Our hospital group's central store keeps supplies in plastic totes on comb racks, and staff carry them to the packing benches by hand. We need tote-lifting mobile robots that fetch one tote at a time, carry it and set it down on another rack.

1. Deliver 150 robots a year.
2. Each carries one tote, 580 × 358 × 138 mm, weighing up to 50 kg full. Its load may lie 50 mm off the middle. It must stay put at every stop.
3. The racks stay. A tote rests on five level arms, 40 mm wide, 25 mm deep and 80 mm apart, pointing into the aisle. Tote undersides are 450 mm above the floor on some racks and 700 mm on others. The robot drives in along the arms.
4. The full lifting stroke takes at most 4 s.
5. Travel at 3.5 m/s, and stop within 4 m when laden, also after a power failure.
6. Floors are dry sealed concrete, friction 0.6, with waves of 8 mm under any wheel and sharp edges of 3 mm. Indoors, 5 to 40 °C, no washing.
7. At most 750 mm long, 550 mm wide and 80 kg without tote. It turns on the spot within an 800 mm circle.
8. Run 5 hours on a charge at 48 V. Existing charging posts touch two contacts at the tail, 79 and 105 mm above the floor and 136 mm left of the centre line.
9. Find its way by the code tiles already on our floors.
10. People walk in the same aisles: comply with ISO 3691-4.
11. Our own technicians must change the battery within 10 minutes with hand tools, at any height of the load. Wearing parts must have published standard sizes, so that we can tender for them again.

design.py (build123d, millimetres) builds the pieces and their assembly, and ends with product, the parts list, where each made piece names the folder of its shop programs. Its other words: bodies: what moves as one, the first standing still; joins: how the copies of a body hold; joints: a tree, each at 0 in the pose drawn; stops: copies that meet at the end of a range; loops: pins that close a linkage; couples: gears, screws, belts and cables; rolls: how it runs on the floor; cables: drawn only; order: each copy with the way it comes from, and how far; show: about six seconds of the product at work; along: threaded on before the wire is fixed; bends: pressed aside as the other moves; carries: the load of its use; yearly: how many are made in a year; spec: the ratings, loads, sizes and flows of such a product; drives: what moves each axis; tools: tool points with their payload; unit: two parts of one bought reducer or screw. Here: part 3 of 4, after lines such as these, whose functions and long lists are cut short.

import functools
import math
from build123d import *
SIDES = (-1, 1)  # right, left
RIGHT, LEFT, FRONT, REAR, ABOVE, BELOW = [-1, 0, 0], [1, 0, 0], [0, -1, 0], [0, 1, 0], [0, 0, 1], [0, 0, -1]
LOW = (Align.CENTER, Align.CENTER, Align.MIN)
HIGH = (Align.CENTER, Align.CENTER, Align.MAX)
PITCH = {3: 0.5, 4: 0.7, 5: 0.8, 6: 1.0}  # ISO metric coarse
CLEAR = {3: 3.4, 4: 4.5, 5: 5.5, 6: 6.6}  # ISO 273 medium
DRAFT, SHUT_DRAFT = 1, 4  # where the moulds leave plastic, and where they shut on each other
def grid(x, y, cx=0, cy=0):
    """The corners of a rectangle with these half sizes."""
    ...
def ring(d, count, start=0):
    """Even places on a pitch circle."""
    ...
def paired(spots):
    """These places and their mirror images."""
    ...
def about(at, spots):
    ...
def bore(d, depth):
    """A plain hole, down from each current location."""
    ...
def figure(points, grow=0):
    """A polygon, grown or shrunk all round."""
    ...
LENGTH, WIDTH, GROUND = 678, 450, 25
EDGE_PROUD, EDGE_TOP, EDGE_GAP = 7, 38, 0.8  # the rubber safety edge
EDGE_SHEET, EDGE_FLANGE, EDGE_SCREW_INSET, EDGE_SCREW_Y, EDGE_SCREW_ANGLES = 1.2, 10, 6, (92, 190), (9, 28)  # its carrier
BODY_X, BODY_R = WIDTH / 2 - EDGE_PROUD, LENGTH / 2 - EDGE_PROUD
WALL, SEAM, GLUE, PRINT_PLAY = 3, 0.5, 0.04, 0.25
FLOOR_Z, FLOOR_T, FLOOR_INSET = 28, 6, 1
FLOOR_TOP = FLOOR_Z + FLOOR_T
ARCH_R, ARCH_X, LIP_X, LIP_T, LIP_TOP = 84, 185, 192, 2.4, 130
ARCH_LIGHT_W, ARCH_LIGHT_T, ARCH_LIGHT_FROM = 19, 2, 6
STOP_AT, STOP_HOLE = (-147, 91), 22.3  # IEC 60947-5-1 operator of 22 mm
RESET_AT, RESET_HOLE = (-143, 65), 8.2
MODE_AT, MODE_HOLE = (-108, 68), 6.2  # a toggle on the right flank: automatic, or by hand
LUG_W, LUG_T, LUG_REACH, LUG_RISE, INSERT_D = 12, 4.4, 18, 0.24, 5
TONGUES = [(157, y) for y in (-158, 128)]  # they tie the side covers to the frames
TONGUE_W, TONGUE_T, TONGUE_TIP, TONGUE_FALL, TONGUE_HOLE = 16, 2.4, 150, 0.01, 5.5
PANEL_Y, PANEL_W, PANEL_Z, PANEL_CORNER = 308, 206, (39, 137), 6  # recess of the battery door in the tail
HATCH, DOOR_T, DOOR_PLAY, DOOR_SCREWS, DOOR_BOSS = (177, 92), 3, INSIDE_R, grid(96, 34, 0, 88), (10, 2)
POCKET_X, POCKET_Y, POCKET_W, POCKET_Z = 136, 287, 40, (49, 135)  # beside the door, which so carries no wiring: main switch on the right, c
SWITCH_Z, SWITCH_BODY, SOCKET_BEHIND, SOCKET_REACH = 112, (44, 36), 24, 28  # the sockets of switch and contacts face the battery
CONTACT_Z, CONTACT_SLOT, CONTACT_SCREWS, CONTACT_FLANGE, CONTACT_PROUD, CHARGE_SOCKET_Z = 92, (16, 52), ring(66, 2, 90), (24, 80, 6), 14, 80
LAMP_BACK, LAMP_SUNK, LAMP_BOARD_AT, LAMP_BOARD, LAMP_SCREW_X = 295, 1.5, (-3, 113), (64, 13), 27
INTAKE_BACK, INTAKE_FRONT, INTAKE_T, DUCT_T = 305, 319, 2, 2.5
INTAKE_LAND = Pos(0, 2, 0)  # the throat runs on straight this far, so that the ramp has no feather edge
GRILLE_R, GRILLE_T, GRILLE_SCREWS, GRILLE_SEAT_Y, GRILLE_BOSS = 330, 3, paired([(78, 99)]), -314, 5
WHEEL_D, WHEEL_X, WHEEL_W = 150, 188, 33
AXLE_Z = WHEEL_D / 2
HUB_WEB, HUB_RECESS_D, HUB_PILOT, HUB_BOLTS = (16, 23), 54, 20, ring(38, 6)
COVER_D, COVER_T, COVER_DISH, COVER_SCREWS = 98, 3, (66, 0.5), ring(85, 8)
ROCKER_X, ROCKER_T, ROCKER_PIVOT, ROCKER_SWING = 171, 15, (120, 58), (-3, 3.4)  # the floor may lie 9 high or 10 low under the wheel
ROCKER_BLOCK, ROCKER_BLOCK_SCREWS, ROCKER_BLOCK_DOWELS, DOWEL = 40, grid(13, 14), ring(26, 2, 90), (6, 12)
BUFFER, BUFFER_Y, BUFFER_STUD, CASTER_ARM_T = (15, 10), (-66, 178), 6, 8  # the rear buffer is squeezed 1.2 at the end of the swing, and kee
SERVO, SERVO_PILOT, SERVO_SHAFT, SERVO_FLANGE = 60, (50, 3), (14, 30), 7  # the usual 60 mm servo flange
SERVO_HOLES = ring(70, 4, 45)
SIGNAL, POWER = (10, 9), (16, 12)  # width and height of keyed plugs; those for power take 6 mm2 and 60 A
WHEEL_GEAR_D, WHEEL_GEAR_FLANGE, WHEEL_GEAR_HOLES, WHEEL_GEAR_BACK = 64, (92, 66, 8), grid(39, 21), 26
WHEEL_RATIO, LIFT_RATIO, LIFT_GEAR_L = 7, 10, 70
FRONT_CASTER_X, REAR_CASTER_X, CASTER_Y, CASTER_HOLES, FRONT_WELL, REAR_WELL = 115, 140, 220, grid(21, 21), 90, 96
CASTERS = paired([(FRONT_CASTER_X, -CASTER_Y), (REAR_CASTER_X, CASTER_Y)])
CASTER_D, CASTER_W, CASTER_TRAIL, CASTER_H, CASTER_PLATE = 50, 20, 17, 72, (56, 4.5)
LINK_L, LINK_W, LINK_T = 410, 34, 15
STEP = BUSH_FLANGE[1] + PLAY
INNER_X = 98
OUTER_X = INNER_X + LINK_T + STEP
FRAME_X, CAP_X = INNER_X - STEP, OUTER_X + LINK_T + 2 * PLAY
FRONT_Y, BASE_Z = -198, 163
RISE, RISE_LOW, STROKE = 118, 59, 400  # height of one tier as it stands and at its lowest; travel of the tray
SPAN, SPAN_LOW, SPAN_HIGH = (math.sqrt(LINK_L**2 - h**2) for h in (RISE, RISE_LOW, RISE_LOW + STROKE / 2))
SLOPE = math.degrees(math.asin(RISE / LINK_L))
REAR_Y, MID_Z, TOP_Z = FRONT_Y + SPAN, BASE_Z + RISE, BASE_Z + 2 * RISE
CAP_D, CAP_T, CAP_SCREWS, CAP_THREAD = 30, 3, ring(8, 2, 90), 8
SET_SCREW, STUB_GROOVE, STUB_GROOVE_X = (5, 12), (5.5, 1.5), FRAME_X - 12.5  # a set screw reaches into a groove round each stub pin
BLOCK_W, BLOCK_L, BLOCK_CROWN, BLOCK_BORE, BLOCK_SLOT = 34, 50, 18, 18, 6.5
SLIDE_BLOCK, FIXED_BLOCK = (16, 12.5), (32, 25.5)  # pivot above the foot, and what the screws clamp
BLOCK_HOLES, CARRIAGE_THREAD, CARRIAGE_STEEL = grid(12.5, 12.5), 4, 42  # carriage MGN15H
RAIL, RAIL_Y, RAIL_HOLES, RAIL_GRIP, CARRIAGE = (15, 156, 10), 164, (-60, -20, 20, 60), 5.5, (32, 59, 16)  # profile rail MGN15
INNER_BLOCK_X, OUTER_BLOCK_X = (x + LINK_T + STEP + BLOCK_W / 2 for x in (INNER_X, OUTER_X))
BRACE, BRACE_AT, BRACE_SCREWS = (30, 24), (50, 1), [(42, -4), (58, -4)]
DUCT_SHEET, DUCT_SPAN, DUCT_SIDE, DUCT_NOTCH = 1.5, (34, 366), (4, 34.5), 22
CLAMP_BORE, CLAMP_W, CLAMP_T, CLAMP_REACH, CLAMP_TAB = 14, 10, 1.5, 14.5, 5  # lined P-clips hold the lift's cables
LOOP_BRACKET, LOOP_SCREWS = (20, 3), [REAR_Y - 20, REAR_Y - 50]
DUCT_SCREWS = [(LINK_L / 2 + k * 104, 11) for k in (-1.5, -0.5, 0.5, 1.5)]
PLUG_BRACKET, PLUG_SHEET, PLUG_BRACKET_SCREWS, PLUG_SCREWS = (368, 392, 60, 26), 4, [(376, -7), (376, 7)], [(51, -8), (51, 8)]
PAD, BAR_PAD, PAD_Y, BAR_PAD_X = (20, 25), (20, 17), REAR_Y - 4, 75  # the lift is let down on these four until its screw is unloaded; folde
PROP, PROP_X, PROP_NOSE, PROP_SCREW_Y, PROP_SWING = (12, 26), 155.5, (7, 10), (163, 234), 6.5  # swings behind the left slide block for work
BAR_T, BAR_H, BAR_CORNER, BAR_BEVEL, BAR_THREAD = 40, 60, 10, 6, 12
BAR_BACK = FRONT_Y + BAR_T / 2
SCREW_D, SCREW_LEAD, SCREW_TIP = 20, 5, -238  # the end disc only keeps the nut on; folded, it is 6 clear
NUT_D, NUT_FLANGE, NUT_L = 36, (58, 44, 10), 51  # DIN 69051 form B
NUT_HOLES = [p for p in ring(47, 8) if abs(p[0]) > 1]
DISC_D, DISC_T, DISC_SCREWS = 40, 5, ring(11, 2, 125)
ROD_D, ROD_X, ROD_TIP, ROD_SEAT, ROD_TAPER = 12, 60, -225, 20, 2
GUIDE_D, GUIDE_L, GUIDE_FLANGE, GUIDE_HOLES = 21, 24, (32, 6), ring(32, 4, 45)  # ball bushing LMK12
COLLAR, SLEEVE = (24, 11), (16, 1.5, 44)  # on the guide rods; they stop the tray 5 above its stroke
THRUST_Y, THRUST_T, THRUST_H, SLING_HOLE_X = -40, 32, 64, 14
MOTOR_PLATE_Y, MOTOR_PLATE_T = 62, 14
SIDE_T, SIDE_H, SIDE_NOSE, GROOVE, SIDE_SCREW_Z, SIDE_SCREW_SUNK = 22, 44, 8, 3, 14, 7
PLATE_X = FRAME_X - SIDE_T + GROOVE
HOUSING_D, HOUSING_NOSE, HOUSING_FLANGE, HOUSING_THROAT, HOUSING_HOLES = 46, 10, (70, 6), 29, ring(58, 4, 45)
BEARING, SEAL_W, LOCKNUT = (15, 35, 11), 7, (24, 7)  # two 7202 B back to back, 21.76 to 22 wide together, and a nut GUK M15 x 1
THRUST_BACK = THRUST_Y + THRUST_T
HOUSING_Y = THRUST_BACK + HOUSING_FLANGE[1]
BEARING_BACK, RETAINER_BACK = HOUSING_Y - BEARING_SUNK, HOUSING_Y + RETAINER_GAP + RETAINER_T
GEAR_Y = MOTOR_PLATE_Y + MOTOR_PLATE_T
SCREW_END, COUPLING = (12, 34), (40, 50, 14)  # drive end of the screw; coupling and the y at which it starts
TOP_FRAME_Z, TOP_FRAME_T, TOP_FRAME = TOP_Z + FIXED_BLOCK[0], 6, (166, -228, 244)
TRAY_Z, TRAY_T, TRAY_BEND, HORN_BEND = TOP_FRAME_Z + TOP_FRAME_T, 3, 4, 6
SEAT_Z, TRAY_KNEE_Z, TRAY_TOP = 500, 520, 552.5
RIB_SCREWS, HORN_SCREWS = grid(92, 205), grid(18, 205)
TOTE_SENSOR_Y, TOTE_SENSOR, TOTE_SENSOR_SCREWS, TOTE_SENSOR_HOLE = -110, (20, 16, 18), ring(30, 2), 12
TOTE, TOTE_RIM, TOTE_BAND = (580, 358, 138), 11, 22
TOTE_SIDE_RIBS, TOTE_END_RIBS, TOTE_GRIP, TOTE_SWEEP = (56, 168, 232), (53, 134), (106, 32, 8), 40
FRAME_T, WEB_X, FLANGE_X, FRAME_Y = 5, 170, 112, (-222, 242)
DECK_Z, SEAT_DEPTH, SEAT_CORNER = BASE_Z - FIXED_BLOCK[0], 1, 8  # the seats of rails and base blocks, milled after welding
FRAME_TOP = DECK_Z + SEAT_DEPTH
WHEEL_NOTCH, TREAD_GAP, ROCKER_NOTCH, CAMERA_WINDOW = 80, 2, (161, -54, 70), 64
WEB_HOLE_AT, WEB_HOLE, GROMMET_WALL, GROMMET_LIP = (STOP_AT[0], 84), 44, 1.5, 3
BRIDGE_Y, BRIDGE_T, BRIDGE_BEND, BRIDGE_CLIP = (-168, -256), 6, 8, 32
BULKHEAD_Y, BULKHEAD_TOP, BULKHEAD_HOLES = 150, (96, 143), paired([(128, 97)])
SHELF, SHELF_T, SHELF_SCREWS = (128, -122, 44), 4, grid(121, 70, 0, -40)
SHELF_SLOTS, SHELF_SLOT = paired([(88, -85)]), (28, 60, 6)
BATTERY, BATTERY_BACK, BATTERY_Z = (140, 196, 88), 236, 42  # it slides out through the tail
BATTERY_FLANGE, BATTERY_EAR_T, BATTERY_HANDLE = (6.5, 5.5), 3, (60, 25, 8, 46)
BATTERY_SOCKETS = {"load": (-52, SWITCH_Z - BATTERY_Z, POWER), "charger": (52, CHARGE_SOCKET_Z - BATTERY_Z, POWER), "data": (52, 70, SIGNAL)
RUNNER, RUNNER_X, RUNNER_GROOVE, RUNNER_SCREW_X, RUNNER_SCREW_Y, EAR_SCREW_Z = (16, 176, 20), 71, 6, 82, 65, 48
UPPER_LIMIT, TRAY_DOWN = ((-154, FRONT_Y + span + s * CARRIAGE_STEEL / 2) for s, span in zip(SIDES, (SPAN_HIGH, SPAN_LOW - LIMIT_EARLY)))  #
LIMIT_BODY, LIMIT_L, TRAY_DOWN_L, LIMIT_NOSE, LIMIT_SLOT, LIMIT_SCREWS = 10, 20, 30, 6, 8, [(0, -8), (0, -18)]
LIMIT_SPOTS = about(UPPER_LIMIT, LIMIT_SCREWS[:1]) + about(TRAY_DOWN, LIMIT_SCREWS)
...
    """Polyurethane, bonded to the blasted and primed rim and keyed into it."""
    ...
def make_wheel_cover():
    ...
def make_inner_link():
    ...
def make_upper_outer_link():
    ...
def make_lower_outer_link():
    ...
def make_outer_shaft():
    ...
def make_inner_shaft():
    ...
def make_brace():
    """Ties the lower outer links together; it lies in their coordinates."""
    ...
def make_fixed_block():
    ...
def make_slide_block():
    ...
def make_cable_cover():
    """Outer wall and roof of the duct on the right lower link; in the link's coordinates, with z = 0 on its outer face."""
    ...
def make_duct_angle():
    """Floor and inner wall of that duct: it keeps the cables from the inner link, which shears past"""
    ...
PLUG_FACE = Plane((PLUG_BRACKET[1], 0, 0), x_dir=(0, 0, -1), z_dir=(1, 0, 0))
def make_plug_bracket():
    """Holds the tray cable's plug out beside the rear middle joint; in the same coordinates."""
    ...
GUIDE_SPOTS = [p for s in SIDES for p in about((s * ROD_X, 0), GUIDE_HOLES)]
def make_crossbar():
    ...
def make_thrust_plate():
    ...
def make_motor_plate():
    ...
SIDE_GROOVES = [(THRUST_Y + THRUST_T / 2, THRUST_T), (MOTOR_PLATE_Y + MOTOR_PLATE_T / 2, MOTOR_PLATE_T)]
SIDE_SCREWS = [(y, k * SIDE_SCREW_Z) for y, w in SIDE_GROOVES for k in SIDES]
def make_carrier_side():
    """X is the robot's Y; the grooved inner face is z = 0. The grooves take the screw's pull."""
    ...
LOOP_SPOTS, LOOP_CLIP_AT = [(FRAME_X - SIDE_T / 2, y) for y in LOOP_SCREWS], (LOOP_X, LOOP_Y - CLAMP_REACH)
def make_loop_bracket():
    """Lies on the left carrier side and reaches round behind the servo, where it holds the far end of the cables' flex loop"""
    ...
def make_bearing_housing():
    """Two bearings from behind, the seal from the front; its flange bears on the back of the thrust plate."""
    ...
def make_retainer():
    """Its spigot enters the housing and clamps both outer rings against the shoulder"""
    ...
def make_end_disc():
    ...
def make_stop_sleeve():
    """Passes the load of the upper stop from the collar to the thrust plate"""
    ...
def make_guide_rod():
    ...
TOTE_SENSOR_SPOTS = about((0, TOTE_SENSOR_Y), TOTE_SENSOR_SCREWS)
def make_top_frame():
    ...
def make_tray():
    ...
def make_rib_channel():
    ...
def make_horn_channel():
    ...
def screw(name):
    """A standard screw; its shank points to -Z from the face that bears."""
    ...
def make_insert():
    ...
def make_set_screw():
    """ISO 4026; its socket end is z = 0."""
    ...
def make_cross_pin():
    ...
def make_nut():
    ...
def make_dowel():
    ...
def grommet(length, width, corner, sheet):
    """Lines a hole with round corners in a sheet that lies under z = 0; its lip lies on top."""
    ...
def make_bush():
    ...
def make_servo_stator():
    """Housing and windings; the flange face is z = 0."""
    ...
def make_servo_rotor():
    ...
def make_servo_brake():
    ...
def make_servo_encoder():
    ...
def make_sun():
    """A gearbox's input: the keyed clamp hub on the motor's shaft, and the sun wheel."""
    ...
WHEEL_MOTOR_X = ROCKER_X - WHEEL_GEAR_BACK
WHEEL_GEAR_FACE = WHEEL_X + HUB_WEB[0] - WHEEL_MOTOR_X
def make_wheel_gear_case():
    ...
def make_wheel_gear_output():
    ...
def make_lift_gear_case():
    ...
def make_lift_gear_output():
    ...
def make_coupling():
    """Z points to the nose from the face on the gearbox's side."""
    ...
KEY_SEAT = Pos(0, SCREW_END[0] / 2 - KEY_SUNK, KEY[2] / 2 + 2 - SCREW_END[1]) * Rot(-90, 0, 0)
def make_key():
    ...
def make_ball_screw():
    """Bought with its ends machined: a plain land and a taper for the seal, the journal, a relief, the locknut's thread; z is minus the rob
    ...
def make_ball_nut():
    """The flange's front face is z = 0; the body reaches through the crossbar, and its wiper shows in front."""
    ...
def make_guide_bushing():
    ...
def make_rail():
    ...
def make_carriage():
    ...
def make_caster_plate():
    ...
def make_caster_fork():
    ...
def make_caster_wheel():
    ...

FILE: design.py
def buffer(d, height):
    """A round buffer on z = 0, with its M4 stud below."""
    with BuildPart() as pad:
        Cylinder(d / 2, height, align=LOW)
        fillet(pad.edges().sort_by(Axis.Z)[-1], 1)
        Cylinder(2, BUFFER_STUD, align=HIGH)
    return pad.part


def boxed_unit(unit, plugs, fins=0):
    """A cased unit on its base flange, with its plugs on the lid; fins run across the lid."""
    at, (length, width, height), holes = unit
    with BuildPart() as case:
        with BuildSketch():
            RectangleRounded(*(max(size, 2 * max(abs(h[k]) for h in holes) + 10) for k, size in enumerate((length, width))), 2)
            with Locations(holes):
                Circle(CLEAR[4] / 2, mode=Mode.SUBTRACT)
        extrude(amount=UNIT_FLANGE)
        with BuildSketch():
            RectangleRounded(length, width, 2)
        extrude(amount=height)
        if fins:
            with Locations((0, 0, height)), GridLocations(0, 6, 1, fins):
                Box(length, 3, 4, align=HIGH, mode=Mode.SUBTRACT)
        for x, y, way, (wide, high) in plugs.values():
            with Locations((x, y, height - 4)):
                Box(wide, wide, high + 4, align=LOW)
    return case.part

def make_battery():
    """Its rear face, with ears, sockets and handle, is y = 0."""
    width, length, height = BATTERY
    (flange, flange_t), (span, reach, bar, handle_z) = BATTERY_FLANGE, BATTERY_HANDLE
    behind = (Align.CENTER, Align.MIN, Align.CENTER)
    with BuildPart() as battery:
        Box(*BATTERY, align=(Align.CENTER, Align.MAX, Align.MIN))
        fillet(battery.edges().filter_by(Axis.Z).group_by(Axis.Y)[0], 5)
        with BuildSketch() as base:
            Rectangle(width + 2 * flange, length, align=(Align.CENTER, Align.MAX))
            chamfer(base.vertices().group_by(Axis.Y)[0], flange)
        extrude(amount=flange_t)
        Box(2 * (RUNNER_X + RUNNER[0]), BATTERY_EAR_T, RUNNER[2] - RUNNER_GROOVE_Z, align=(Align.CENTER, Align.MIN, Align.MIN))
        with Locations(across(0)), Locations(paired([(RUNNER_SCREW_X, EAR_SCREW_Z - BATTERY_Z)])):
            bore(CLEAR[4], BATTERY_EAR_T)
        for x, z, (wide, high) in BATTERY_SOCKETS.values():
            with Locations((x, 0, z)):
                Box(wide, high, wide, align=behind)
        with Locations((0, 0, handle_z)):
            Box(span + 2 * bar, reach + bar, bar, align=behind)
            Box(span, reach, bar, align=behind, mode=Mode.SUBTRACT)
    return battery.part


def make_cable_clamp():
    """A lined P-clip: its tab lies on z = 0 round the screw, and its loop runs along X."""
    with BuildPart() as clamp:
        with Locations((0, -CLAMP_TAB)):
            Box(CLAMP_W, CLAMP_TAB + CLAMP_REACH, CLAMP_T, align=(Align.CENTER, Align.MIN, Align.MIN))
        with Locations(Plane.YZ), Locations((CLAMP_REACH, CLAMP_BORE / 2 + CLAMP_T + 1)):
            Cylinder(CLAMP_BORE / 2 + CLAMP_T, CLAMP_W)
            Cylinder(CLAMP_BORE / 2, CLAMP_W, mode=Mode.SUBTRACT)
        with Locations((0, 0, CLAMP_T)):
            bore(CLEAR[3], CLAMP_T)
    return clamp.part


def make_cable_clip():
    with BuildPart() as clip:
        Box(*CLIP[:2], 1.5, align=LOW)
        with Locations(Plane.YZ), Locations((0, CLIP[2] / 2)):
            Cylinder(CLIP[2] / 2 - 0.5, CLIP[0] / 2)
            Cylinder(CLIP_BORE / 2, CLIP[0], mode=Mode.SUBTRACT)
    return clip.part


def make_cable_saddle():
    """Hangs from z = 0; the cables pass along Y."""
    with BuildPart() as saddle:
        Box(*SADDLE, align=HIGH)
        with Locations((0, 0, -1.5)):
            Box(SADDLE[0] - 3, SADDLE[1], SADDLE[2] - 3, align=HIGH, mode=Mode.SUBTRACT)
    return saddle.part


def make_camera():
    """Hangs from z = 0, with its lens and ring light below."""
    with BuildPart() as camera:
        Box(CAMERA[0], CAMERA[0], CAMERA[1], align=HIGH)
        Box(2 * CAMERA_SCREWS[1][0] + 8, 16, UNIT_FLANGE, align=HIGH)
        with Locations((0, 0, -CAMERA[1])):
            Cylinder(8, 8, align=HIGH)
            add(Pos(0, 0, -5) * tube(CAMERA[0] - 2, 28, 5))
        with Locations(CAMERA_SCREWS):
            bore(CLEAR[3], UNIT_FLANGE)
    return camera.part


def make_scanner():
    base, neck, top = SCANNER_Z
    with BuildPart() as scanner:
        with BuildSketch(Plane.XY.offset(base)):
            RectangleRounded(SCANNER_W, SCANNER_W, 3)
        extrude(amount=neck - base)
        with Locations((0, 0, neck)):
            Cylinder(SCANNER_HEAD_D / 2, top - neck, align=LOW)
        fillet(scanner.edges().sort_by(Axis.Z)[-1], 3)
        with Locations((0, 0, top)):
            Cylinder(SCANNER_CAP[0] / 2, SCANNER_CAP[1], align=LOW)
        with Locations(across(-SCANNER_W / 2)), Locations(SCANNER_SCREWS):
            bore(CLEAR[3], SCANNER_W)
            bore(6, SCANNER_W - 8)
    return scanner.part


def panel_button(head_d, head_h, collar_d, barrel_d, depth):
    """An operator on a panel whose face is z = 0; its nut is a piece of its own."""
    with BuildPart() as button:
        Cylinder(barrel_d / 2, depth, align=HIGH)
        Cylinder(collar_d / 2, 2, align=LOW)
        Cylinder(0.3 * head_d, head_h - 1, align=LOW)
        with Locations((0, 0, head_h)):
            Cylinder(head_d / 2, 0.6 * head_h, align=HIGH)
        fillet(button.edges().sort_by(Axis.Z)[-1], 0.4 * head_h)
    return button.part


def make_mode_switch():
    """A toggle on a panel whose face is z = 0; its nut is a piece of its own."""
    with BuildPart() as switch:
        with Locations((0, 0, -WALL)):
            Box(8, 13, 10, align=HIGH)
            Cylinder(3, WALL + 5, align=LOW)
        Cone(1.1, 1.6, 14, align=LOW)
        fillet(switch.edges().sort_by(Axis.Z)[-1], 1.2)
    return switch.part


def make_mode_nut():
    with BuildPart() as nut:
        with BuildSketch():
            RegularPolygon(4, 6, major_radius=False)
            Circle(3, mode=Mode.SUBTRACT)
        extrude(amount=2)
    return nut.part


def make_main_switch():
    """Its body lies behind the floor of its pocket, whose back is z = 0; one keyed socket faces the battery, the other the nose."""
    wide, high = POWER
    with BuildPart() as switch:
        Cylinder(SWITCH_BODY[0] / 2, SWITCH_BODY[1], align=HIGH)
        Cylinder(11, 10, align=LOW)
        Box(6, 20, 17, align=LOW)
        with Locations((0, 0, -SOCKET_BEHIND)):
            Box(SOCKET_REACH, wide, wide, align=(Align.MAX, Align.CENTER, Align.CENTER))
        Box(wide, wide, SWITCH_BODY[1] + high, align=HIGH)
    return switch.part


def make_charge_contacts():
    """Two copper pads in an insulating block; its flange lies behind the floor of its pocket, and its keyed socket faces the battery."""
    wide, (slot_w, slot_h) = POWER[0], CONTACT_SLOT
    with BuildPart() as block:
        Box(*CONTACT_FLANGE, align=HIGH)
        Box(slot_w - 1, slot_h - 3, CONTACT_PROUD - 2, align=LOW)
        with Locations([(0, s * slot_h / 4) for s in SIDES]):
            Box(slot_w - 4, slot_h / 2 - 8, CONTACT_PROUD, align=LOW)
        with Locations((0, CHARGE_SOCKET_Z - CONTACT_Z)):
            Box(CONTACT_FLANGE[0], wide + 4, SOCKET_BEHIND + wide / 2, align=HIGH)
            with Locations((0, 0, -SOCKET_BEHIND)):
                Box(SOCKET_REACH, wide, wide, align=(Align.MIN, Align.CENTER, Align.CENTER))
        with Locations(CONTACT_SCREWS):
            bore(4, CONTACT_FLANGE[2])
    return block.part


def switch_body(length):
    """A flat inductive switch; it senses beside its origin, and its lead leaves toward the nose."""
    with BuildPart() as body:
        with Locations((0, LIMIT_NOSE)):
            Box(LIMIT_BODY, length, LIMIT_BODY, align=(Align.CENTER, Align.MAX, Align.MIN))
    return body.part


def make_limit_switch():
    with BuildPart() as switch:
        add(switch_body(LIMIT_L))
        with BuildSketch():  # it is set along its slot
            with Locations(LIMIT_SCREWS[0]):
                SlotOverall(LIMIT_SLOT, CLEAR[3], rotation=90)
        extrude(amount=LIMIT_BODY, mode=Mode.SUBTRACT)
    return switch.part


def make_tray_down_switch():
    """Two screws in round holes, so that it can't shift."""
    with BuildPart() as switch:
        add(switch_body(TRAY_DOWN_L))
        with Locations((0, 0, LIMIT_BODY)), Locations(LIMIT_SCREWS):
            bore(CLEAR[3], LIMIT_BODY)
    return switch.part


def make_tote_sensor():
    """Hangs from z = 0, and looks up through the comb's floor."""
    with BuildPart() as sensor:
        Box(2 * TOTE_SENSOR[0], TOTE_SENSOR[1], UNIT_FLANGE, align=HIGH)
        Box(*TOTE_SENSOR, align=HIGH)
        Cylinder(5, 2, align=LOW)
        with Locations(TOTE_SENSOR_SCREWS):
            bore(CLEAR[3], UNIT_FLANGE)
    return sensor.part


def make_plug():
    """A mated plug and socket, flanged to its bracket."""
    with BuildPart() as plug:
        Box(16, 26, 14, align=LOW)
        with Locations(Plane.XZ), Locations((0, 7)):
            Cylinder(5, 40)
        with Locations([(0, v, 14) for u, v in PLUG_SCREWS]):
            bore(CLEAR[3], 14)
            bore(6, 10)
    return plug.part


def make_safety_edge():
    """A pressure-sensitive rubber edge, supplied formed to one end of the floor plate and vulcanised onto its carrier."""
    with BuildPart() as edge:
        extrude(Plane.XY.offset(GROUND) * plan(-EDGE_PROUD), EDGE_TOP - GROUND)
        fillet(edge.edges().filter_by(Axis.Z, reverse=True), 5)
        extrude(plan(-EDGE_GAP), EDGE_TOP, mode=Mode.SUBTRACT)
        split(bisect_by=across(-WHEEL_NOTCH + 8), keep=Keep.TOP)
    return edge.part


def make_edge_carrier():
    """The safety edge's steel angle, which is screwed under the floor plate"""
    with BuildPart() as carrier:
        extrude(Plane.XY.offset(FLOOR_Z - EDGE_SHEET) * plan(-EDGE_GAP), FLOOR_T + EDGE_SHEET - SEAM)
        extrude(Plane.XY.offset(FLOOR_Z) * plan(EDGE_SHEET - EDGE_GAP), FLOOR_T, mode=Mode.SUBTRACT)
        extrude(plan(EDGE_FLANGE), EDGE_TOP, mode=Mode.SUBTRACT)
        split(bisect_by=across(-WHEEL_NOTCH + 8), keep=Keep.TOP)
        with Locations((0, -BODY_R, FLOOR_Z)):  # for the lead
            Box(EDGE_NOTCH_W, EDGE_FLANGE, FLOOR_T, align=LOW, mode=Mode.SUBTRACT)
        with Locations((0, 0, FLOOR_Z)), Locations(EDGE_SCREWS):
            bore(CLEAR[3], EDGE_SHEET)
    return carrier.part


def make_arch_light():
    """An LED strip in a PVC sleeve, stuck round the left wheel arch."""
    outer = [(x, ARCH_R - GLUE + (x - ARCH_X) * math.tan(math.radians(DRAFT))) for x in (ARCH_X + 2, ARCH_X + 2 + ARCH_LIGHT_W)]
    with BuildPart() as strip:
        revolve(Rot(ARCH_LIGHT_FROM, 0, 0) * figure(outer + [(x, r - ARCH_LIGHT_T) for x, r in outer[::-1]]), Axis.X, 180 - 2 * ARCH_LIGHT_FROM)
    return strip.part


def make_tote():
    length, width, height = TOTE
    wall_l, wall_w = length - 2 * TOTE_RIM, width - 2 * TOTE_RIM
    with BuildPart() as tote:
        with BuildSketch():
            RectangleRounded(wall_w, wall_l, 14)
        extrude(amount=height)
        for z, less in ((5, 6), (height - TOTE_BAND - 2.5, 3), (height - 2.5, 0)):  # flanges
            with BuildSketch(Plane.XY.offset(z)):
                RectangleRounded(width - less, length - less, 8)
            extrude(amount=2.5)
        with BuildSketch(Plane.XY.offset(5)):  # upright ribs
            with Locations([(0, s * y) for s in SIDES for y in TOTE_SIDE_RIBS]):
                Rectangle(width - 7, 3)
            with Locations([(s * x, 0) for s in SIDES for x in TOTE_END_RIBS]):
                Rectangle(3, length - 7)
            for s in SIDES:
                with Locations(grid(0, length / 2 - 12, s * (width / 2 - 12))[:2]):
                    Circle(7)
        extrude(amount=height - 6)
        with Locations((0, 0, height)):  # grips, open below
            Box(TOTE_GRIP[0] + 3, length + 2 * TOTE_GRIP[2], TOTE_GRIP[1], align=HIGH)
        with Locations([(0, s * (wall_l / 2 + (TOTE_RIM + TOTE_GRIP[2] - 2.5) / 2), height - 2.5) for s in SIDES]):
            Box(TOTE_GRIP[0] - 3, TOTE_RIM + TOTE_GRIP[2] - 2.5, TOTE_GRIP[1] + 1, align=HIGH, mode=Mode.SUBTRACT)
        with BuildSketch(Plane.YZ.offset(-TOTE_END_RIBS[0]), Plane.YZ.offset(TOTE_END_RIBS[0])):  # the ribs sweep out to the grips
            for s in SIDES:
                rib, lip, under = s * (length / 2 - 3.5), s * (length / 2 + TOTE_GRIP[2]), height - TOTE_GRIP[1]
                with BuildLine():
                    RadiusArc((lip, under), (rib, under - TOTE_SWEEP), -s * 3 * TOTE_SWEEP)
                    Polyline((rib, under - TOTE_SWEEP), (rib, under), (lip, under))
                make_face()
        extrude(amount=1.5, both=True)
        with BuildSketch(Plane.XY.offset(3)):
            RectangleRounded(wall_w - 5, wall_l - 5, 11.5)
        extrude(amount=height, mode=Mode.SUBTRACT)
    return tote.part


# ================================================================ where things sit
FLIP = Rot(180, 0, 0)


def on(frame, spots, z=0, flip=False):
    return [frame * Pos(x, y, z) * (FLIP if flip else Location()) for x, y in spots]


def level(z):
    return Pos(0, 0, z)


def outward(side, x, y=0, z=AXLE_Z):
    """On one side of the robot, with Z outward and Y up."""
    return Plane((side * x, y, z), x_dir=(0, side, 0), z_dir=(side, 0, 0)).location


def forward(y, x=0):
    """On the lift screw's line, with Z toward the nose and Y up."""
    return Plane((x, y, MID_Z), x_dir=(1, 0, 0), z_dir=(0, -1, 0)).location


def scissor(x, y, z, angle):
    return Plane.YZ.offset(x).location * Pos(y, z) * Rot(0, 0, angle)


LOWER_OUTER, LOWER_INNER = (FRONT_Y, BASE_Z, SLOPE), (REAR_Y, BASE_Z, 180 - SLOPE)
UPPER_OUTER, UPPER_INNER = (REAR_Y, TOP_Z, 180 + SLOPE), (FRONT_Y, TOP_Z, -SLOPE)
BASE_FRONT, BASE_REAR, TOP_FRONT, TOP_REAR = LOWER_OUTER[:2], LOWER_INNER[:2], UPPER_INNER[:2], UPPER_OUTER[:2]
MID_FRONT, MID_REAR = (FRONT_Y, MID_Z), (REAR_Y, MID_Z)
LOWER_CROSS, UPPER_CROSS = ((FRONT_Y + SPAN / 2, z + RISE / 2) for z in (BASE_Z, MID_Z))
DUCT = scissor(-OUTER_X - LINK_T, *LOWER_OUTER)
CLIP_LINK = scissor(-INNER_X - LINK_T / 2, *UPPER_INNER)
PLUG = DUCT * PLUG_FACE.location * Pos(PLUG_SCREWS[0][0], 0)


def block_at(side, x, pivot, height, hanging):
    return Pos(side * x, pivot[0], pivot[1] + (height if hanging else -height)) * Rot(180 * hanging, 0, 90 - 90 * side)


BASE_BLOCKS = [block_at(s, OUTER_BLOCK_X, BASE_FRONT, FIXED_BLOCK[0], False) for s in SIDES]
TOP_BLOCKS = [block_at(s, INNER_BLOCK_X, TOP_FRONT, FIXED_BLOCK[0], True) for s in SIDES]
SLIDE_BLOCKS = [block_at(s, x, pivot, SLIDE_BLOCK[0], hanging) for x, pivot, hanging in ((INNER_BLOCK_X, BASE_REAR, False), (OUTER_BLOCK_X, TOP_REAR, True)) for s in SIDES]
RAILS = on(level(DECK_Z), paired([(INNER_BLOCK_X, RAIL_Y)])) + on(level(TOP_FRAME_Z), paired([(OUTER_BLOCK_X, RAIL_Y)]), flip=True)
CARRIAGES = [Pos(0, REAR_Y - RAIL_Y, 0) * at for at in RAILS]
# Bushes in pairs, right then left: links (lower inner, upper inner, lower outer twice, upper outer twice), blocks, rockers.
BUSHES = [outward(s, x, *at) for x, at in [(INNER_X, MID_FRONT), (INNER_X, MID_REAR), (OUTER_X, LOWER_CROSS), (OUTER_X, MID_REAR), (OUTER_X, UPPER_CROSS), (OUTER_X, MID_FRONT),
                                           (OUTER_BLOCK_X - BLOCK_W / 2, BASE_FRONT), (INNER_BLOCK_X - BLOCK_W / 2, TOP_FRONT), (INNER_BLOCK_X - BLOCK_W / 2, BASE_REAR),
                                           (OUTER_BLOCK_X - BLOCK_W / 2, TOP_REAR), (ROCKER_BLOCK_X - ROCKER_BLOCK / 2, ROCKER_PIVOT)] for s in SIDES]
BUSHES += [outward(s, ROCKER_X - STEP, *ROCKER_PIVOT) * FLIP for s in SIDES]
CAPS = [outward(s, CAP_X, *at) for at in (MID_FRONT, MID_REAR, LOWER_CROSS, UPPER_CROSS) for s in SIDES]
CAPS += [outward(s, ROCKER_X - ROCKER_BLOCK - 2 * STEP, *ROCKER_PIVOT) * FLIP for s in SIDES]
SERVOS = [outward(s, WHEEL_MOTOR_X) for s in SIDES] + [forward(GEAR_Y + LIFT_GEAR_L) * Rot(0, 0, 90)]
SERVO_ENDS = SERVOS[:2] + [forward(GEAR_Y + LIFT_GEAR_L)]  # all their sockets stand on top
WHEELS = [outward(s, WHEEL_X) for s in SIDES]
LAMP_BOARDS = [cheek(s, LAMP_BACK - BOARD_T).location * Pos(s * LAMP_BOARD_AT[0], LAMP_BOARD_AT[1]) for s in SIDES]
DOOR, MAIN_SWITCH, CONTACTS = (Plane(at, x_dir=RIGHT, z_dir=REAR).location for at in ((0, PANEL_Y, 0), (-POCKET_X, POCKET_Y - WALL, SWITCH_Z), (POCKET_X, POCKET_Y - WALL, CONTACT_Z)))
SCANNERS = [Pos(0, SCANNER_Y, 0), Pos(0, REAR_SCANNER_Y, REAR_SCANNER_RISE) * Rot(0, 0, 180)]
SHELF_TOP, BOARD_Z = FRAME_TOP + SHELF_T, FRAME_TOP + STANDOFF[1]
COLLAR_Y = THRUST_Y - SLEEVE[2] - COLLAR[1]
CROSS_PINS = [scissor(s * (x + LINK_T / 2), *pose) * Rot(-90, 0, 0)
              for x, pose in ((INNER_X, LOWER_INNER), (INNER_X, UPPER_INNER), (OUTER_X, LOWER_OUTER), (OUTER_X, UPPER_OUTER)) for s in SIDES]
SET_SCREWS = on(forward(FRONT_Y), paired([(STUB_GROOVE_X, 0)]), -STUB_GROOVE_D / 2 - SET_SCREW[1], True)
DOWELS = on(level(FLOOR_Z), DOWEL_SPOTS) + [outward(s, PLATE_X - DOWEL[1] / 2, y, MID_Z) for s in SIDES for y, width in SIDE_GROOVES]
LOOP_TOP = MID_Z + SIDE_H / 2 + LOOP_BRACKET[1]
CLAMPS = on(DUCT, DUCT_SCREWS[::3], -DUCT_SHEET - CLAMP_T) + on(level(LOOP_TOP), [LOOP_CLIP_AT])
COMB_Z = TRAY_Z + 3 * TRAY_T

SCREWS = {  # those in metal are fitted with medium threadlocker
    "Caster screw": ("ISO4762 M5x10", on(level(CASTER_H - CASTER_PLATE[1]), [p for at in CASTERS for p in about(at, CASTER_HOLES)], flip=True)),
    "Rocker block screw": ("ISO7380 M5x16", on(level(FLOOR_Z), ROCKER_BLOCK_SPOTS, flip=True)),
    "Shell screw": ("ISO7380 M4x10", on(level(FLOOR_Z), LUG_SPOTS, flip=True)),
    "Wheel gearbox screw": ("ISO4762 M5x20", [p for s in SIDES for p in on(outward(s, ROCKER_X), WHEEL_GEAR_HOLES, -WHEEL_GEAR_FLANGE[2], True)]),
    "Servo screw": ("ISO4762 M5x16", [p for at in SERVOS for p in on(at, SERVO_HOLES, -SERVO_FLANGE, True)]),
    "Wheel bolt": ("ISO4762 M6x16", [p for at in WHEELS for p in on(at, HUB_BOLTS, HUB_WEB[1])]),
    "Wheel cover screw": ("ISO10642 M3x10", [p for at in WHEELS for p in on(at, COVER_SCREWS, WHEEL_W)]),
    "Cap screw": ("ISO10642 M3x10", [p for at in CAPS for p in on(at, CAP_SCREWS, CAP_T)]),
    "Rail screw": ("ISO4762 M3x10", [p for at in RAILS for p in on(at, [(0, y) for y in RAIL_HOLES], RAIL_GRIP)]),
    "Fixed block screw": ("ISO4762 M3x30", [p for at in BASE_BLOCKS + TOP_BLOCKS for p in on(at, BLOCK_HOLES, FIXED_BLOCK[1])]),
    "Slide block screw": ("ISO4762 M3x16", [p for at in SLIDE_BLOCKS for p in on(at, BLOCK_HOLES, SLIDE_BLOCK[1])]),
    "Brace screw": ("ISO7380 M6x30", [p for s in SIDES for p in on(scissor(s * (OUTER_X + LINK_T), *LOWER_OUTER), BRACE_SCREWS, flip=s < 0)]),
    "Cable cover screw": ("ISO7380 M3x10", on(DUCT, DUCT_SCREWS[1:3], -DUCT_SHEET, True)),
    "Clamp screw": ("ISO7380 M3x10", [at * FLIP for at in CLAMPS[:2]] + [CLAMPS[2] * level(CLAMP_T)]),
    "Loop bracket screw": ("ISO7380 M4x10", on(level(LOOP_TOP), LOOP_SPOTS)),
    "Plug bracket screw": ("ISO7380 M3x10", on(DUCT, PLUG_BRACKET_SCREWS, -PLUG_SHEET, True)),
    "Plug screw": ("ISO4762 M3x14", on(PLUG, [(0, v) for u, v in PLUG_SCREWS], 4)),
    "Ball nut screw": ("ISO4762 M6x50", on(forward(BAR_BACK), NUT_HOLES, -NUT_FLANGE[2], True)),
    "Bushing screw": ("ISO4762 M4x45", on(forward(BAR_BACK), GUIDE_SPOTS, -GUIDE_FLANGE[1], True)),
    "Carrier screw": ("ISO4762 M6x25", [outward(s, FRAME_X - SIDE_SCREW_SUNK, y, MID_Z + z) for s in SIDES for y, z in SIDE_SCREWS]),
    "Housing screw": ("ISO4762 M5x30", on(forward(RETAINER_BACK), HOUSING_HOLES, flip=True)),
    "Rod screw": ("ISO4762 M6x25", on(forward(THRUST_BACK), paired([(ROD_X, 0)]), flip=True)),
    "Lift gearbox screw": ("ISO4762 M5x25", on(forward(MOTOR_PLATE_Y), SERVO_HOLES)),
    "Disc screw": ("ISO10642 M4x12", on(forward(SCREW_TIP), DISC_SCREWS, DISC_T)),
    "Rib screw": ("ISO7380 M5x12", on(level(COMB_Z - TRAY_T), RIB_SCREWS)),
    "Horn screw": ("ISO7380 M5x16", on(level(COMB_Z), HORN_SCREWS)),
    "Tote sensor screw": ("ISO4762 M3x8", on(level(TOP_FRAME_Z - UNIT_FLANGE), TOTE_SENSOR_SPOTS, flip=True)),
    "Unit screw": ("ISO7380 M4x8", on(level(FLOOR_TOP + UNIT_FLANGE), FLOOR_UNIT_SPOTS) + on(level(BRIDGE_TOP + UNIT_FLANGE), BRIDGE_SPOTS)),
    "Controller screw": ("ISO7380 M4x8", on(level(SHELF_TOP + UNIT_FLANGE), unit_screws(CONTROLLER))),
    "Shelf screw": ("ISO7380 M4x8", on(level(SHELF_TOP), SHELF_SCREWS)),
    "Runner screw": ("ISO7380 M4x16", on(level(FLOOR_Z), RUNNER_SPOTS, flip=True)),
    "Battery screw": ("ISO4762 M4x12", on(across(BATTERY_BACK + BATTERY_EAR_T).location, paired([(RUNNER_SCREW_X, EAR_SCREW_Z)]), flip=True)),
    "Door screw": ("ISO7380 M4x8", on(DOOR, DOOR_SCREWS, DOOR_T)),
    "Edge screw": ("ISO7380 M3x6", on(level(FLOOR_Z - EDGE_SHEET), EDGE_SPOTS, flip=True)),
    "Prop screw": ("ISO4762 M5x30", on(level(FRAME_TOP + PROP[1]), PROP_SPOTS)),
    "Tongue screw": ("ISO7380 M4x8", on(level(FRAME_TOP + TONGUE_T), paired(TONGUES))),
    "Arm screw": ("ISO7380 M4x10", on(across(BRIDGE_Y[0] + ARM_T).location, ARM_SCREWS, flip=True)),
    "Scanner screw": ("ISO4762 M3x12", [p for at in SCANNERS for p in on(at * across(SCANNER_W / 2 - 8).location, SCANNER_SCREWS)]),
    "Camera screw": ("ISO4762 M3x6", on(level(FRAME_TOP - UNIT_FLANGE), CAMERA_SCREWS, flip=True)),
    "Board screw": ("ISO7380 M3x6", on(level(BOARD_Z + BOARD_T), about(BOARD_AT, BOARD_HOLES))),
    "Limit switch screw": ("ISO4762 M3x14", on(level(FRAME_TOP + LIMIT_BODY), LIMIT_SPOTS)),
    "Contact screw": ("ISO7380 M4x8", on(CONTACTS, CONTACT_SCREWS, WALL)),
    "Grille screw": ("TAPPING 2.9x13", on(across(GRILLE_SEAT_Y).location, GRILLE_SCREWS, GRILLE_BOSS)),
    "Lamp screw": ("TAPPING 2.9x8", [p for at in LAMP_BOARDS for p in on(at, ring(2 * LAMP_SCREW_X, 2), flip=True)]),
}


def copies(piece, places):
    return [at * piece for at in places]


def fitted(name):
    return copies(screw(SCREWS[name][0]), SCREWS[name][1])


def links(x, pose):
    return [scissor(s * (x + LINK_T / 2), *pose) for s in SIDES]


if __name__ == "__main__":
    ends = [Rot(0, 0, 0), Rot(0, 0, 180)]
    fixed_block = make_fixed_block()
    assembly = Compound(children=[
        level(FLOOR_Z) * make_floor_plate(),  # Floor plate-1
        Location() * make_bridge(),  # Caster bridge-1
        across(BULKHEAD_Y + FRAME_T).location * make_bulkhead(),  # Bulkhead-1
        Location() * make_right_frame(),  # Right frame-1
        Location() * make_left_frame(),  # Left frame-1
        *copies(make_caster_plate(), on(level(0), CASTERS)),  # Caster plate
        *copies(make_caster_fork(), on(level(0), CASTERS)),  # Caster fork
        *copies(make_caster_wheel(), [outward(1, x, y + CASTER_TRAIL, CASTER_D / 2) for x, y in CASTERS]),  # Caster wheel
        *copies(make_rocker_block(), on(level(FLOOR_TOP), paired([(ROCKER_BLOCK_X, ROCKER_PIVOT[0])]))),  # Rocker block
        *copies(make_dowel(), DOWELS),  # Dowel
        *copies(make_rocker(), [Plane.YZ.offset(s * ROCKER_MID_X).location for s in SIDES]),  # Rocker
        *copies(make_caster_arm(), [Pos(s * REAR_CASTER_X, CASTER_Y, CASTER_H) * end for s, end in zip(SIDES, ends[::-1])]),  # Caster arm
        *copies(make_rocker_shaft(), CAPS[8:]),  # Rocker shaft
        *copies(buffer(*BUFFER), on(level(FLOOR_TOP), BUFFER_SPOTS)),  # Rocker buffer
        *copies(make_servo_stator(), SERVOS[:2]),  # Servo stator
        *copies(make_servo_rotor(), SERVOS[:2]),  # Servo rotor
        *copies(make_servo_brake(), SERVO_ENDS[:2]),  # Servo brake
        *copies(make_servo_encoder(), SERVO_ENDS[:2]),  # Servo encoder
        SERVOS[2] * make_servo_stator(),  # Lift servo stator-1
        SERVOS[2] * make_servo_rotor(),  # Lift servo rotor-1
        SERVO_ENDS[2] * make_servo_brake(),  # Lift servo brake-1
        SERVO_ENDS[2] * make_servo_encoder(),  # Lift servo encoder-1
        *copies(make_wheel_gear_case(), SERVOS[:2]),  # Wheel gearbox case
        *copies(make_sun(), SERVOS[:2]),  # Wheel gearbox sun
        *copies(make_wheel_gear_output(), SERVOS[:2]),  # Wheel gearbox output
        *copies(make_wheel_hub(), WHEELS),  # Wheel hub

        *copies(make_tread(), WHEELS),  # Tread
        *copies(make_wheel_cover(), [at * level(WHEEL_W - COVER_T) for at in WHEELS]),  # Wheel cover
        *copies(make_rail(), RAILS),  # Rail
        *copies(make_carriage(), CARRIAGES),  # Carriage
        *copies(fixed_block, BASE_BLOCKS),  # Base block
        *copies(fixed_block, TOP_BLOCKS),  # Top block
        *copies(make_slide_block(), SLIDE_BLOCKS),  # Slide block
        *copies(make_lower_outer_link(), links(OUTER_X, LOWER_OUTER)),  # Lower outer link
        *copies(make_upper_outer_link(), links(OUTER_X, UPPER_OUTER)),  # Upper outer link
        *copies(make_inner_link(), links(INNER_X, LOWER_INNER) + links(INNER_X, UPPER_INNER)),  # Inner link
        *copies(make_outer_shaft(), [scissor(0, *pose) for pose in (LOWER_OUTER, UPPER_OUTER)]),  # Outer shaft
        *copies(make_inner_shaft(), [scissor(0, *pose) for pose in (LOWER_INNER, UPPER_INNER)]),  # Inner shaft
        *copies(make_cross_pin(), CROSS_PINS),  # Cross pin
        scissor(0, *LOWER_OUTER) * make_brace(),  # Brace-1
        *copies(make_bush(), BUSHES),  # Bush
        *copies(make_stub_pin(), CAPS[:2]),  # Stub pin
        *copies(make_carrier_pin(), CAPS[2:4]),  # Carrier pin
        *copies(make_centre_pin(), CAPS[4:8]),  # Centre pin
        *copies(make_cap(), CAPS),  # Cap
        *copies(make_set_screw(), SET_SCREWS),  # Set screw
        *copies(buffer(*PAD), on(level(MID_Z - SIDE_H / 2), paired([(FRAME_X - SIDE_T / 2, PAD_Y)]), flip=True)),  # Stop pad
        *copies(buffer(*BAR_PAD), on(level(MID_Z - BAR_H / 2), paired([(BAR_PAD_X, FRONT_Y)]), flip=True)),  # Crossbar pad
        level(FRAME_TOP) * Plane.YZ.offset(PROP_X).location * make_service_prop(),  # Service prop-1
        Pos(*UPPER_LIMIT, FRAME_TOP) * make_limit_switch(),  # Limit switch-1
        Pos(*TRAY_DOWN, FRAME_TOP) * make_tray_down_switch(),  # Tray-down switch-1
        DUCT * make_cable_cover(),  # Cable cover-1
        DUCT * Pos(DUCT_SPAN[0] + DUCT_NOTCH, LINK_W / 2 + GLUE, LINK_T) * Rot(-90, 0, 0) * make_duct_angle(),  # Duct angle-1
        *copies(make_cable_clamp(), CLAMPS),  # Cable clamp
        level(MID_Z + SIDE_H / 2) * make_loop_bracket(),  # Loop bracket-1
        DUCT * make_plug_bracket(),  # Plug bracket-1
        PLUG * make_plug(),  # Tray plug-1
        *copies(make_nut(), on(PLUG, [(0, v) for u, v in PLUG_SCREWS], -PLUG_SHEET, True)),  # Plug nut
        *copies(make_cable_clip(), [CLIP_LINK * Pos(u, LINK_W / 2) * Rot(-90, 0, 0) for u in CLIPS] + [Pos(0, TRAY_CLIP_Y, TOP_FRAME_Z) * Rot(180, 0, 90)]),  # Cable clip
        *copies(make_cable_saddle(), on(level(FRAME_TOP - FRAME_T), SADDLES)),  # Cable saddle
        *copies(grommet(WEB_HOLE, WEB_HOLE, WEB_HOLE / 2, FRAME_T), [outward(s, WEB_X, *WEB_HOLE_AT) for s in SIDES] + on(across(BULKHEAD_Y).location, BULKHEAD_HOLES)),  # Frame grommet
        *copies(grommet(*SHELF_SLOT, SHELF_T), on(level(SHELF_TOP), SHELF_SLOTS)),  # Shelf grommet
        forward(BAR_BACK) * make_crossbar(),  # Crossbar-1
        forward(BAR_BACK) * make_ball_nut(),  # Ball nut-1
        *copies(make_guide_bushing(), [forward(BAR_BACK, s * ROD_X) for s in SIDES]),  # Guide bushing
        *copies(make_guide_rod(), [forward(THRUST_Y + ROD_SEAT, s * ROD_X) for s in SIDES]),  # Guide rod
        *copies(tube(COLLAR[0], ROD_D, COLLAR[1]), [forward(COLLAR_Y + COLLAR[1], s * ROD_X) for s in SIDES]),  # Rod collar
        *copies(make_stop_sleeve(), [forward(THRUST_Y, s * ROD_X) for s in SIDES]),  # Stop sleeve
        forward(0) * make_ball_screw(),  # Ball screw-1
        forward(0) * KEY_SEAT * make_key(),  # Key-1
        forward(SCREW_TIP) * make_end_disc(),  # End disc-1
        forward(THRUST_BACK) * make_thrust_plate(),  # Thrust plate-1
        forward(HOUSING_Y) * make_bearing_housing(),  # Bearing housing-1
        forward(THRUST_Y - HOUSING_NOSE + SEAL_W + 2) * tube(BEARING[1], SCREW_D + 0.04, SEAL_W),  # Shaft seal-1
        *copies(tube(BEARING[1], 25.1, BEARING[2]), [forward(BEARING_BACK - k * BEARING[2]) for k in (1, 0)]),  # Bearing outer ring
        *copies(tube(25, BEARING[0], BEARING[2]), [forward(BEARING_BACK - k * BEARING[2]) for k in (1, 0)]),  # Bearing inner ring
        forward(BEARING_BACK + LOCKNUT[1]) * tube(LOCKNUT[0], BEARING[0], LOCKNUT[1]),  # Locknut-1
        forward(RETAINER_BACK) * make_retainer(),  # Bearing retainer-1
        forward(COUPLING[1] + COUPLING[2]) * Rot(0, 0, 90) * make_coupling(),  # Coupling-1
        forward(GEAR_Y) * make_motor_plate(),  # Motor plate-1
        SERVOS[2] * make_lift_gear_case(),  # Lift gearbox case-1
        SERVOS[2] * make_sun(),  # Lift gearbox sun-1
        SERVOS[2] * make_lift_gear_output(),  # Lift gearbox output-1
        *copies(make_carrier_side(), [Plane((s * (FRAME_X - SIDE_T), 0, MID_Z), x_dir=(0, 1, 0), z_dir=(s, 0, 0)).location for s in SIDES]),  # Carrier side
        level(TOP_FRAME_Z) * make_top_frame(),  # Top frame-1
        Location() * make_tray(),  # Tray-1
        Location() * make_rib_channel(),  # Rib channel-1
        Location() * make_horn_channel(),  # Horn channel-1
        Pos(0, TOTE_SENSOR_Y, TOP_FRAME_Z) * make_tote_sensor(),  # Tote sensor-1
        level(SEAT_Z) * make_tote(),  # Tote-1
        Pos(0, BATTERY_BACK, BATTERY_Z) * make_battery(),  # Battery-1
        *copies(make_battery_runner(), [Pos(s * RUNNER_X, RUNNER_Y, FLOOR_TOP) * end for s, end in zip(SIDES, ends[::-1])]),  # Battery runner
        DOOR * make_battery_door(),  # Battery door-1
        Pos(*WHEEL_DRIVE[0], FLOOR_TOP) * boxed_unit(WHEEL_DRIVE, WHEEL_DRIVE_PLUGS, 8),  # Wheel drive-1
        Pos(*LIFT_DRIVE[0], BRIDGE_TOP) * boxed_unit(LIFT_DRIVE, LIFT_DRIVE_PLUGS),  # Lift drive-1
        Pos(*RELAY[0], BRIDGE_TOP) * boxed_unit(RELAY, RELAY_PLUGS),  # Safety relay-1
        Pos(*CONTACTOR[0], FLOOR_TOP) * boxed_unit(CONTACTOR, CONTACTOR_PLUGS),  # Contactor-1
        Pos(*CONVERTER[0], FLOOR_TOP) * boxed_unit(CONVERTER, CONVERTER_PLUGS, 4),  # Converter-1
        Pos(*RESISTOR[0], FLOOR_TOP) * boxed_unit(RESISTOR, RESISTOR_PLUGS, 5),  # Braking resistor-1
        level(FRAME_TOP) * make_shelf(),  # Shelf-1
        Pos(*CONTROLLER[0], SHELF_TOP) * boxed_unit(CONTROLLER, CONTROLLER_PLUGS, 6),  # Controller-1
        level(FRAME_TOP) * make_camera(),  # Code camera-1
        *copies(tube(STANDOFF[0], 3, STANDOFF[1]), on(level(FRAME_TOP), about(BOARD_AT, BOARD_HOLES))),  # Standoff
        Pos(*BOARD_AT, BOARD_Z) * make_distribution_board(),  # Distribution board-1
        Location() * make_scanner_arm(),  # Scanner arm-1
        Location() * make_rear_scanner_arm(),  # Rear scanner arm-1
        *copies(make_scanner(), SCANNERS),  # Scanner
        Location() * make_nose(),  # Nose-1
        Location() * make_tail(),  # Tail-1
        Location() * make_right_side_cover(),  # Right side cover-1
        Location() * make_left_side_cover(),  # Left side cover-1
        *copies(make_insert(), on(level(FLOOR_TOP + LUG_RISE), LUG_SPOTS, flip=True) + on(DOOR, DOOR_SCREWS)),  # Insert
        Location() * make_grille(),  # Grille-1
        *copies(make_intake(), [INTAKE_LAND * cheek(s, INTAKE_BACK - INTAKE_T / 2).location * Rot(0, 90 - 90 * s, 0) for s in SIDES]),  # Intake
        Location() * make_right_lamp_bezel(),  # Right lamp bezel-1
        Location() * make_left_lamp_bezel(),  # Left lamp bezel-1
        Location() * make_right_lens(),  # Right lens-1
        Location() * make_left_lens(),  # Left lens-1
        *copies(make_lamp_board(), LAMP_BOARDS),  # Lamp board
        *copies(make_arch_light(), [level(AXLE_Z) * at for at in ends[::-1]]),  # Arch light
        *copies(panel_button(30, 17, 25, 22, 38), [outward(s, BODY_X + 1, *STOP_AT) for s in SIDES]),  # Stop button
        *copies(tube(33, 22, 1), [outward(s, BODY_X, *STOP_AT) for s in SIDES]),  # Stop collar
        *copies(panel_button(8, 4, 11, 8, 20), [outward(s, BODY_X, *RESET_AT) for s in SIDES]),  # Reset button
        MAIN_SWITCH * make_main_switch(),  # Main switch-1
        *copies(tube(29, 22, 5), [outward(s, BODY_X - WALL - 5, *STOP_AT) for s in SIDES] + [MAIN_SWITCH * level(WALL)]),  # Panel nut
        *copies(tube(12, 8, 2), [outward(s, BODY_X - WALL - 2, *RESET_AT) for s in SIDES]),  # Reset nut
        outward(-1, BODY_X, *MODE_AT) * make_mode_switch(),  # Mode switch-1
        outward(-1, BODY_X, *MODE_AT) * make_mode_nut(),  # Mode nut-1
        CONTACTS * make_charge_contacts(),  # Charge contacts-1
        *copies(make_safety_edge(), ends),  # Safety edge
        *copies(make_edge_carrier(), ends),  # Edge carrier
        *fitted("Caster screw"),  # Caster screw
        *fitted("Rocker block screw"),  # Rocker block screw
        *fitted("Shell screw"),  # Shell screw
        *fitted("Wheel gearbox screw"),  # Wheel gearbox screw
        *fitted("Servo screw"),  # Servo screw
        *fitted("Wheel bolt"),  # Wheel bolt
        *fitted("Wheel cover screw"),  # Wheel cover screw
        *fitted("Cap screw"),  # Cap screw
        *fitted("Rail screw"),  # Rail screw
        *fitted("Fixed block screw"),  # Fixed block screw
        *fitted("Slide block screw"),  # Slide block screw
        *fitted("Brace screw"),  # Brace screw
        *fitted("Cable cover screw"),  # Cable cover screw
        *fitted("Clamp screw"),  # Clamp screw
        *fitted("Loop bracket screw"),  # Loop bracket screw
        *fitted("Plug bracket screw"),  # Plug bracket screw
        *fitted("Plug screw"),  # Plug screw
        *fitted("Ball nut screw"),  # Ball nut screw
        *fitted("Bushing screw"),  # Bushing screw
        *fitted("Carrier screw"),  # Carrier screw
        *fitted("Housing screw"),  # Housing screw
        *fitted("Rod screw"),  # Rod screw
        *fitted("Lift gearbox screw"),  # Lift gearbox screw
        *fitted("Disc screw"),  # Disc screw
        *fitted("Rib screw"),  # Rib screw
        *fitted("Horn screw"),  # Horn screw
        *fitted("Tote sensor screw"),  # Tote sensor screw
        *fitted("Unit screw"),  # Unit screw
        *fitted("Controller screw"),  # Controller screw
        *fitted("Shelf screw"),  # Shelf screw
        *fitted("Runner screw"),  # Runner screw
        *fitted("Battery screw"),  # Battery screw
        *fitted("Door screw"),  # Door screw
        *fitted("Edge screw"),  # Edge screw
        *fitted("Prop screw"),  # Prop screw
        *fitted("Tongue screw"),  # Tongue screw
        *fitted("Arm screw"),  # Arm screw
        *fitted("Scanner screw"),  # Scanner screw
        *fitted("Camera screw"),  # Camera screw
        *fitted("Board screw"),  # Board screw
        *fitted("Limit switch screw"),  # Limit switch screw
        *fitted("Contact screw"),  # Contact screw
        *fitted("Grille screw"),  # Grille screw
        *fitted("Lamp screw"),  # Lamp screw
    ])


# ================================================================ product
def n(piece, *numbers):
    """The names of these copies of a piece."""
    return [f"{piece}-{k}" for k in numbers]


def upto(piece, last, first=1):
    return n(piece, *range(first, last + 1))


def made(folder, material, finish, **more):
    return {"folder": folder, "material": material, "finish": finish, **more}


def bought(name, finish, grams, **more):
    return {"bought": name, "finish": finish, "grams": grams, **more}


def threads(size, spots, start, end, male=False, pitch=None):
    return [{"male": male, "d": size, "pitch": pitch or PITCH[size], "from": [x, y, start], "to": [x, y, end]} for x, y in spots]


ALU, SHEET_ALU, STEEL, SHAFT_STEEL = "aluminium 6061-T6", "aluminium 5052-H32", "mild steel S235", "alloy steel 42CrMo4"
STRONG_ALU, STRONG_STEEL = "aluminium 7075-T6", "structural steel S355"
SILVER, BLACK, GREY, GREEN, DARK = "aluminium", "#18191b paint", "#8d919c paint", "#45f06a plastic", "#151618 plastic"
AXIS = [(0, 0)]
SERVO_NAME, LIFT_SERVO_NAME = (f"servo motor frame 60, 48 V 400 W, 1.27 N m at 3000 rpm, 3600 rpm top, with 24 V spring brake {hold} N m and multi-turn encoder" for hold in (1.1, 1.5))
WHEEL_GEAR_NAME = "planetary wheel gearbox 64, 7:1, clamp hub in, flange out on paired bearings, sealed"
LIFT_GEAR_NAME = "planetary gearbox 60, 10:1, clamp hub in, keyed shaft 14 out"
SCREW_NAME = "ball screw 20 x 5 with flanged nut and wipers, ends machined"
RAIL_NAME = "profile rail MGN15 x 156 with long carriage"
CASTER_NAME = "ball-bearing swivel caster 50 x 20, polyurethane, 80 kg"
BEARING_NAME = "angular-contact ball bearing 7202 B, 15 x 35 x 11, sealed, ground for pairing with a light preload"
EDGE_NAME = "pressure-sensitive safety edge 13 mm, EPDM on a steel carrier, formed, two channels"
MOTOR_THREADS, STUD_THREAD = threads(5, SERVO_HOLES, 0, 11), threads(4, AXIS, 0, -BUFFER_STUD, True)

PIECES = {
    "Floor plate": made("floor_plate", STEEL, BLACK),
    "Caster bridge": made("bridge", STEEL, BLACK),
    "Bulkhead": made("bulkhead", STEEL, BLACK),
    "Right frame": made("right_frame", STEEL, BLACK),
    "Left frame": made("left_frame", STEEL, BLACK),
    "Rocker block": made("rocker_block", ALU, SILVER),
    "Rocker": made("rocker", STRONG_STEEL, BLACK),
    "Caster arm": made("caster_arm", STEEL, BLACK),
    "Rocker shaft": made("rocker_shaft", SHAFT_STEEL, "steel"),
    "Wheel hub": made("wheel_hub", ALU, SILVER),
    "Tread": made("tread", "TPU", "#d98a2b plastic"),
    "Wheel cover": made("wheel_cover", ALU, SILVER),
    "Base block": made("base_block", ALU, BLACK),
    "Top block": made("base_block", ALU, SILVER),
    "Slide block": made("slide_block", ALU, SILVER),
    "Lower outer link": made("lower_outer_link", ALU, SILVER),
    "Upper outer link": made("upper_outer_link", ALU, SILVER),
    "Inner link": made("inner_link", ALU, SILVER),
    "Outer shaft": made("outer_shaft", "steel C45", "chrome"),
    "Inner shaft": made("inner_shaft", "steel C45", "chrome"),
    "Brace": made("brace", ALU, SILVER),
    "Stub pin": made("stub_pin", SHAFT_STEEL, "steel"),
    "Carrier pin": made("carrier_pin", SHAFT_STEEL, "steel"),
    "Centre pin": made("centre_pin", SHAFT_STEEL, "steel"),
    "Cap": made("cap", ALU, SILVER),
    "Cable cover": made("cable_cover", SHEET_ALU, SILVER),
    "Duct angle": made("duct_angle", "aluminium 6063-T6", SILVER),
    "Plug bracket": made("plug_bracket", STEEL, "zinc steel"),
    "Loop bracket": made("loop_bracket", STEEL, "zinc steel"),
    "Crossbar": made("crossbar", STRONG_ALU, BLACK),
    "Guide rod": made("guide_rod", "hardened shaft steel", "chrome"),
    "Stop sleeve": made("stop_sleeve", STEEL, "zinc steel"),
    "End disc": made("end_disc", "steel C45", "zinc steel"),
    "Thrust plate": made("thrust_plate", ALU, SILVER),
    "Bearing housing": made("bearing_housing", "steel C45", "chrome"),
    "Bearing retainer": made("retainer", "steel C45", "zinc steel"),
    "Motor plate": made("motor_plate", ALU, SILVER),
    "Carrier side": made("carrier_side", ALU, SILVER),
    "Top frame": made("top_frame", ALU, BLACK),
    "Tray": made("tray", SHEET_ALU, "#2a2c2e paint"),
    "Rib channel": made("rib_channel", SHEET_ALU, BLACK),
    "Horn channel": made("horn_channel", STRONG_STEEL, BLACK),
    "Battery runner": made("battery_runner", ALU, SILVER),
    "Battery door": made("battery_door", SHEET_ALU, GREY),
    "Service prop": made("service_prop", ALU, "#e02020 paint"),
    "Shelf": made("shelf", STEEL, BLACK),
    "Scanner arm": made("scanner_arm", STEEL, "zinc steel"),
    "Rear scanner arm": made("rear_scanner_arm", STEEL, BLACK),
    "Distribution board": made("distribution_board", "FR4", "green"),
    "Lamp board": made("lamp_board", "FR4", "green"),
    "Nose": made("nose", "ABS", GREY),
    "Tail": made("tail", "ABS", GREY),
    "Right side cover": made("right_side_cover", "ABS", GREY),
    "Left side cover": made("left_side_cover", "ABS", GREY),
    "Grille": made("grille", "PA12", DARK),
    "Intake": made("intake", "ABS", DARK),
    "Right lamp bezel": made("right_lamp_bezel", "PA12", DARK),
    "Left lamp bezel": made("left_lamp_bezel", "PA12", DARK),
    "Right lens": made("right_lens", "resin", GREEN),
    "Left lens": made("left_lens", "resin", GREEN),
    "Caster plate": bought(CASTER_NAME, "zinc steel", 120),
    "Caster fork": bought(CASTER_NAME, "zinc steel", 170),
    "Caster wheel": bought(CASTER_NAME, DARK, 90),
    "Rocker buffer": bought("polyurethane buffer 15 x 10, 95 Shore A, with stud M4 x 6", "black rubber", 4, material="rubber", threads=STUD_THREAD),
    "Servo stator": bought(SERVO_NAME, BLACK, 850),
    "Servo rotor": bought(SERVO_NAME, "steel", 340),
    "Servo brake": bought(SERVO_NAME, "#3a3c40 paint", 420),
    "Servo encoder": bought(SERVO_NAME, DARK, 90),
    "Lift servo stator": bought(LIFT_SERVO_NAME, BLACK, 850),
    "Lift servo rotor": bought(LIFT_SERVO_NAME, "steel", 340),
    "Lift servo brake": bought(LIFT_SERVO_NAME, "#3a3c40 paint", 420),
    "Lift servo encoder": bought(LIFT_SERVO_NAME, DARK, 90),
    "Wheel gearbox case": bought(WHEEL_GEAR_NAME, "steel", 900, threads=MOTOR_THREADS),
    "Wheel gearbox sun": bought(WHEEL_GEAR_NAME, "steel", 100),
    "Wheel gearbox output": bought(WHEEL_GEAR_NAME, "steel", 380, threads=threads(6, HUB_BOLTS, WHEEL_GEAR_FACE, WHEEL_GEAR_FACE - 11)),
    "Lift gearbox case": bought(LIFT_GEAR_NAME, SILVER, 750, threads=MOTOR_THREADS + threads(5, SERVO_HOLES, LIFT_GEAR_L, LIFT_GEAR_L - 14)),
    "Lift gearbox sun": bought(LIFT_GEAR_NAME, "steel", 100),
    "Lift gearbox output": bought(LIFT_GEAR_NAME, "steel", 300),
    "Rail": bought(RAIL_NAME, "steel", 160),
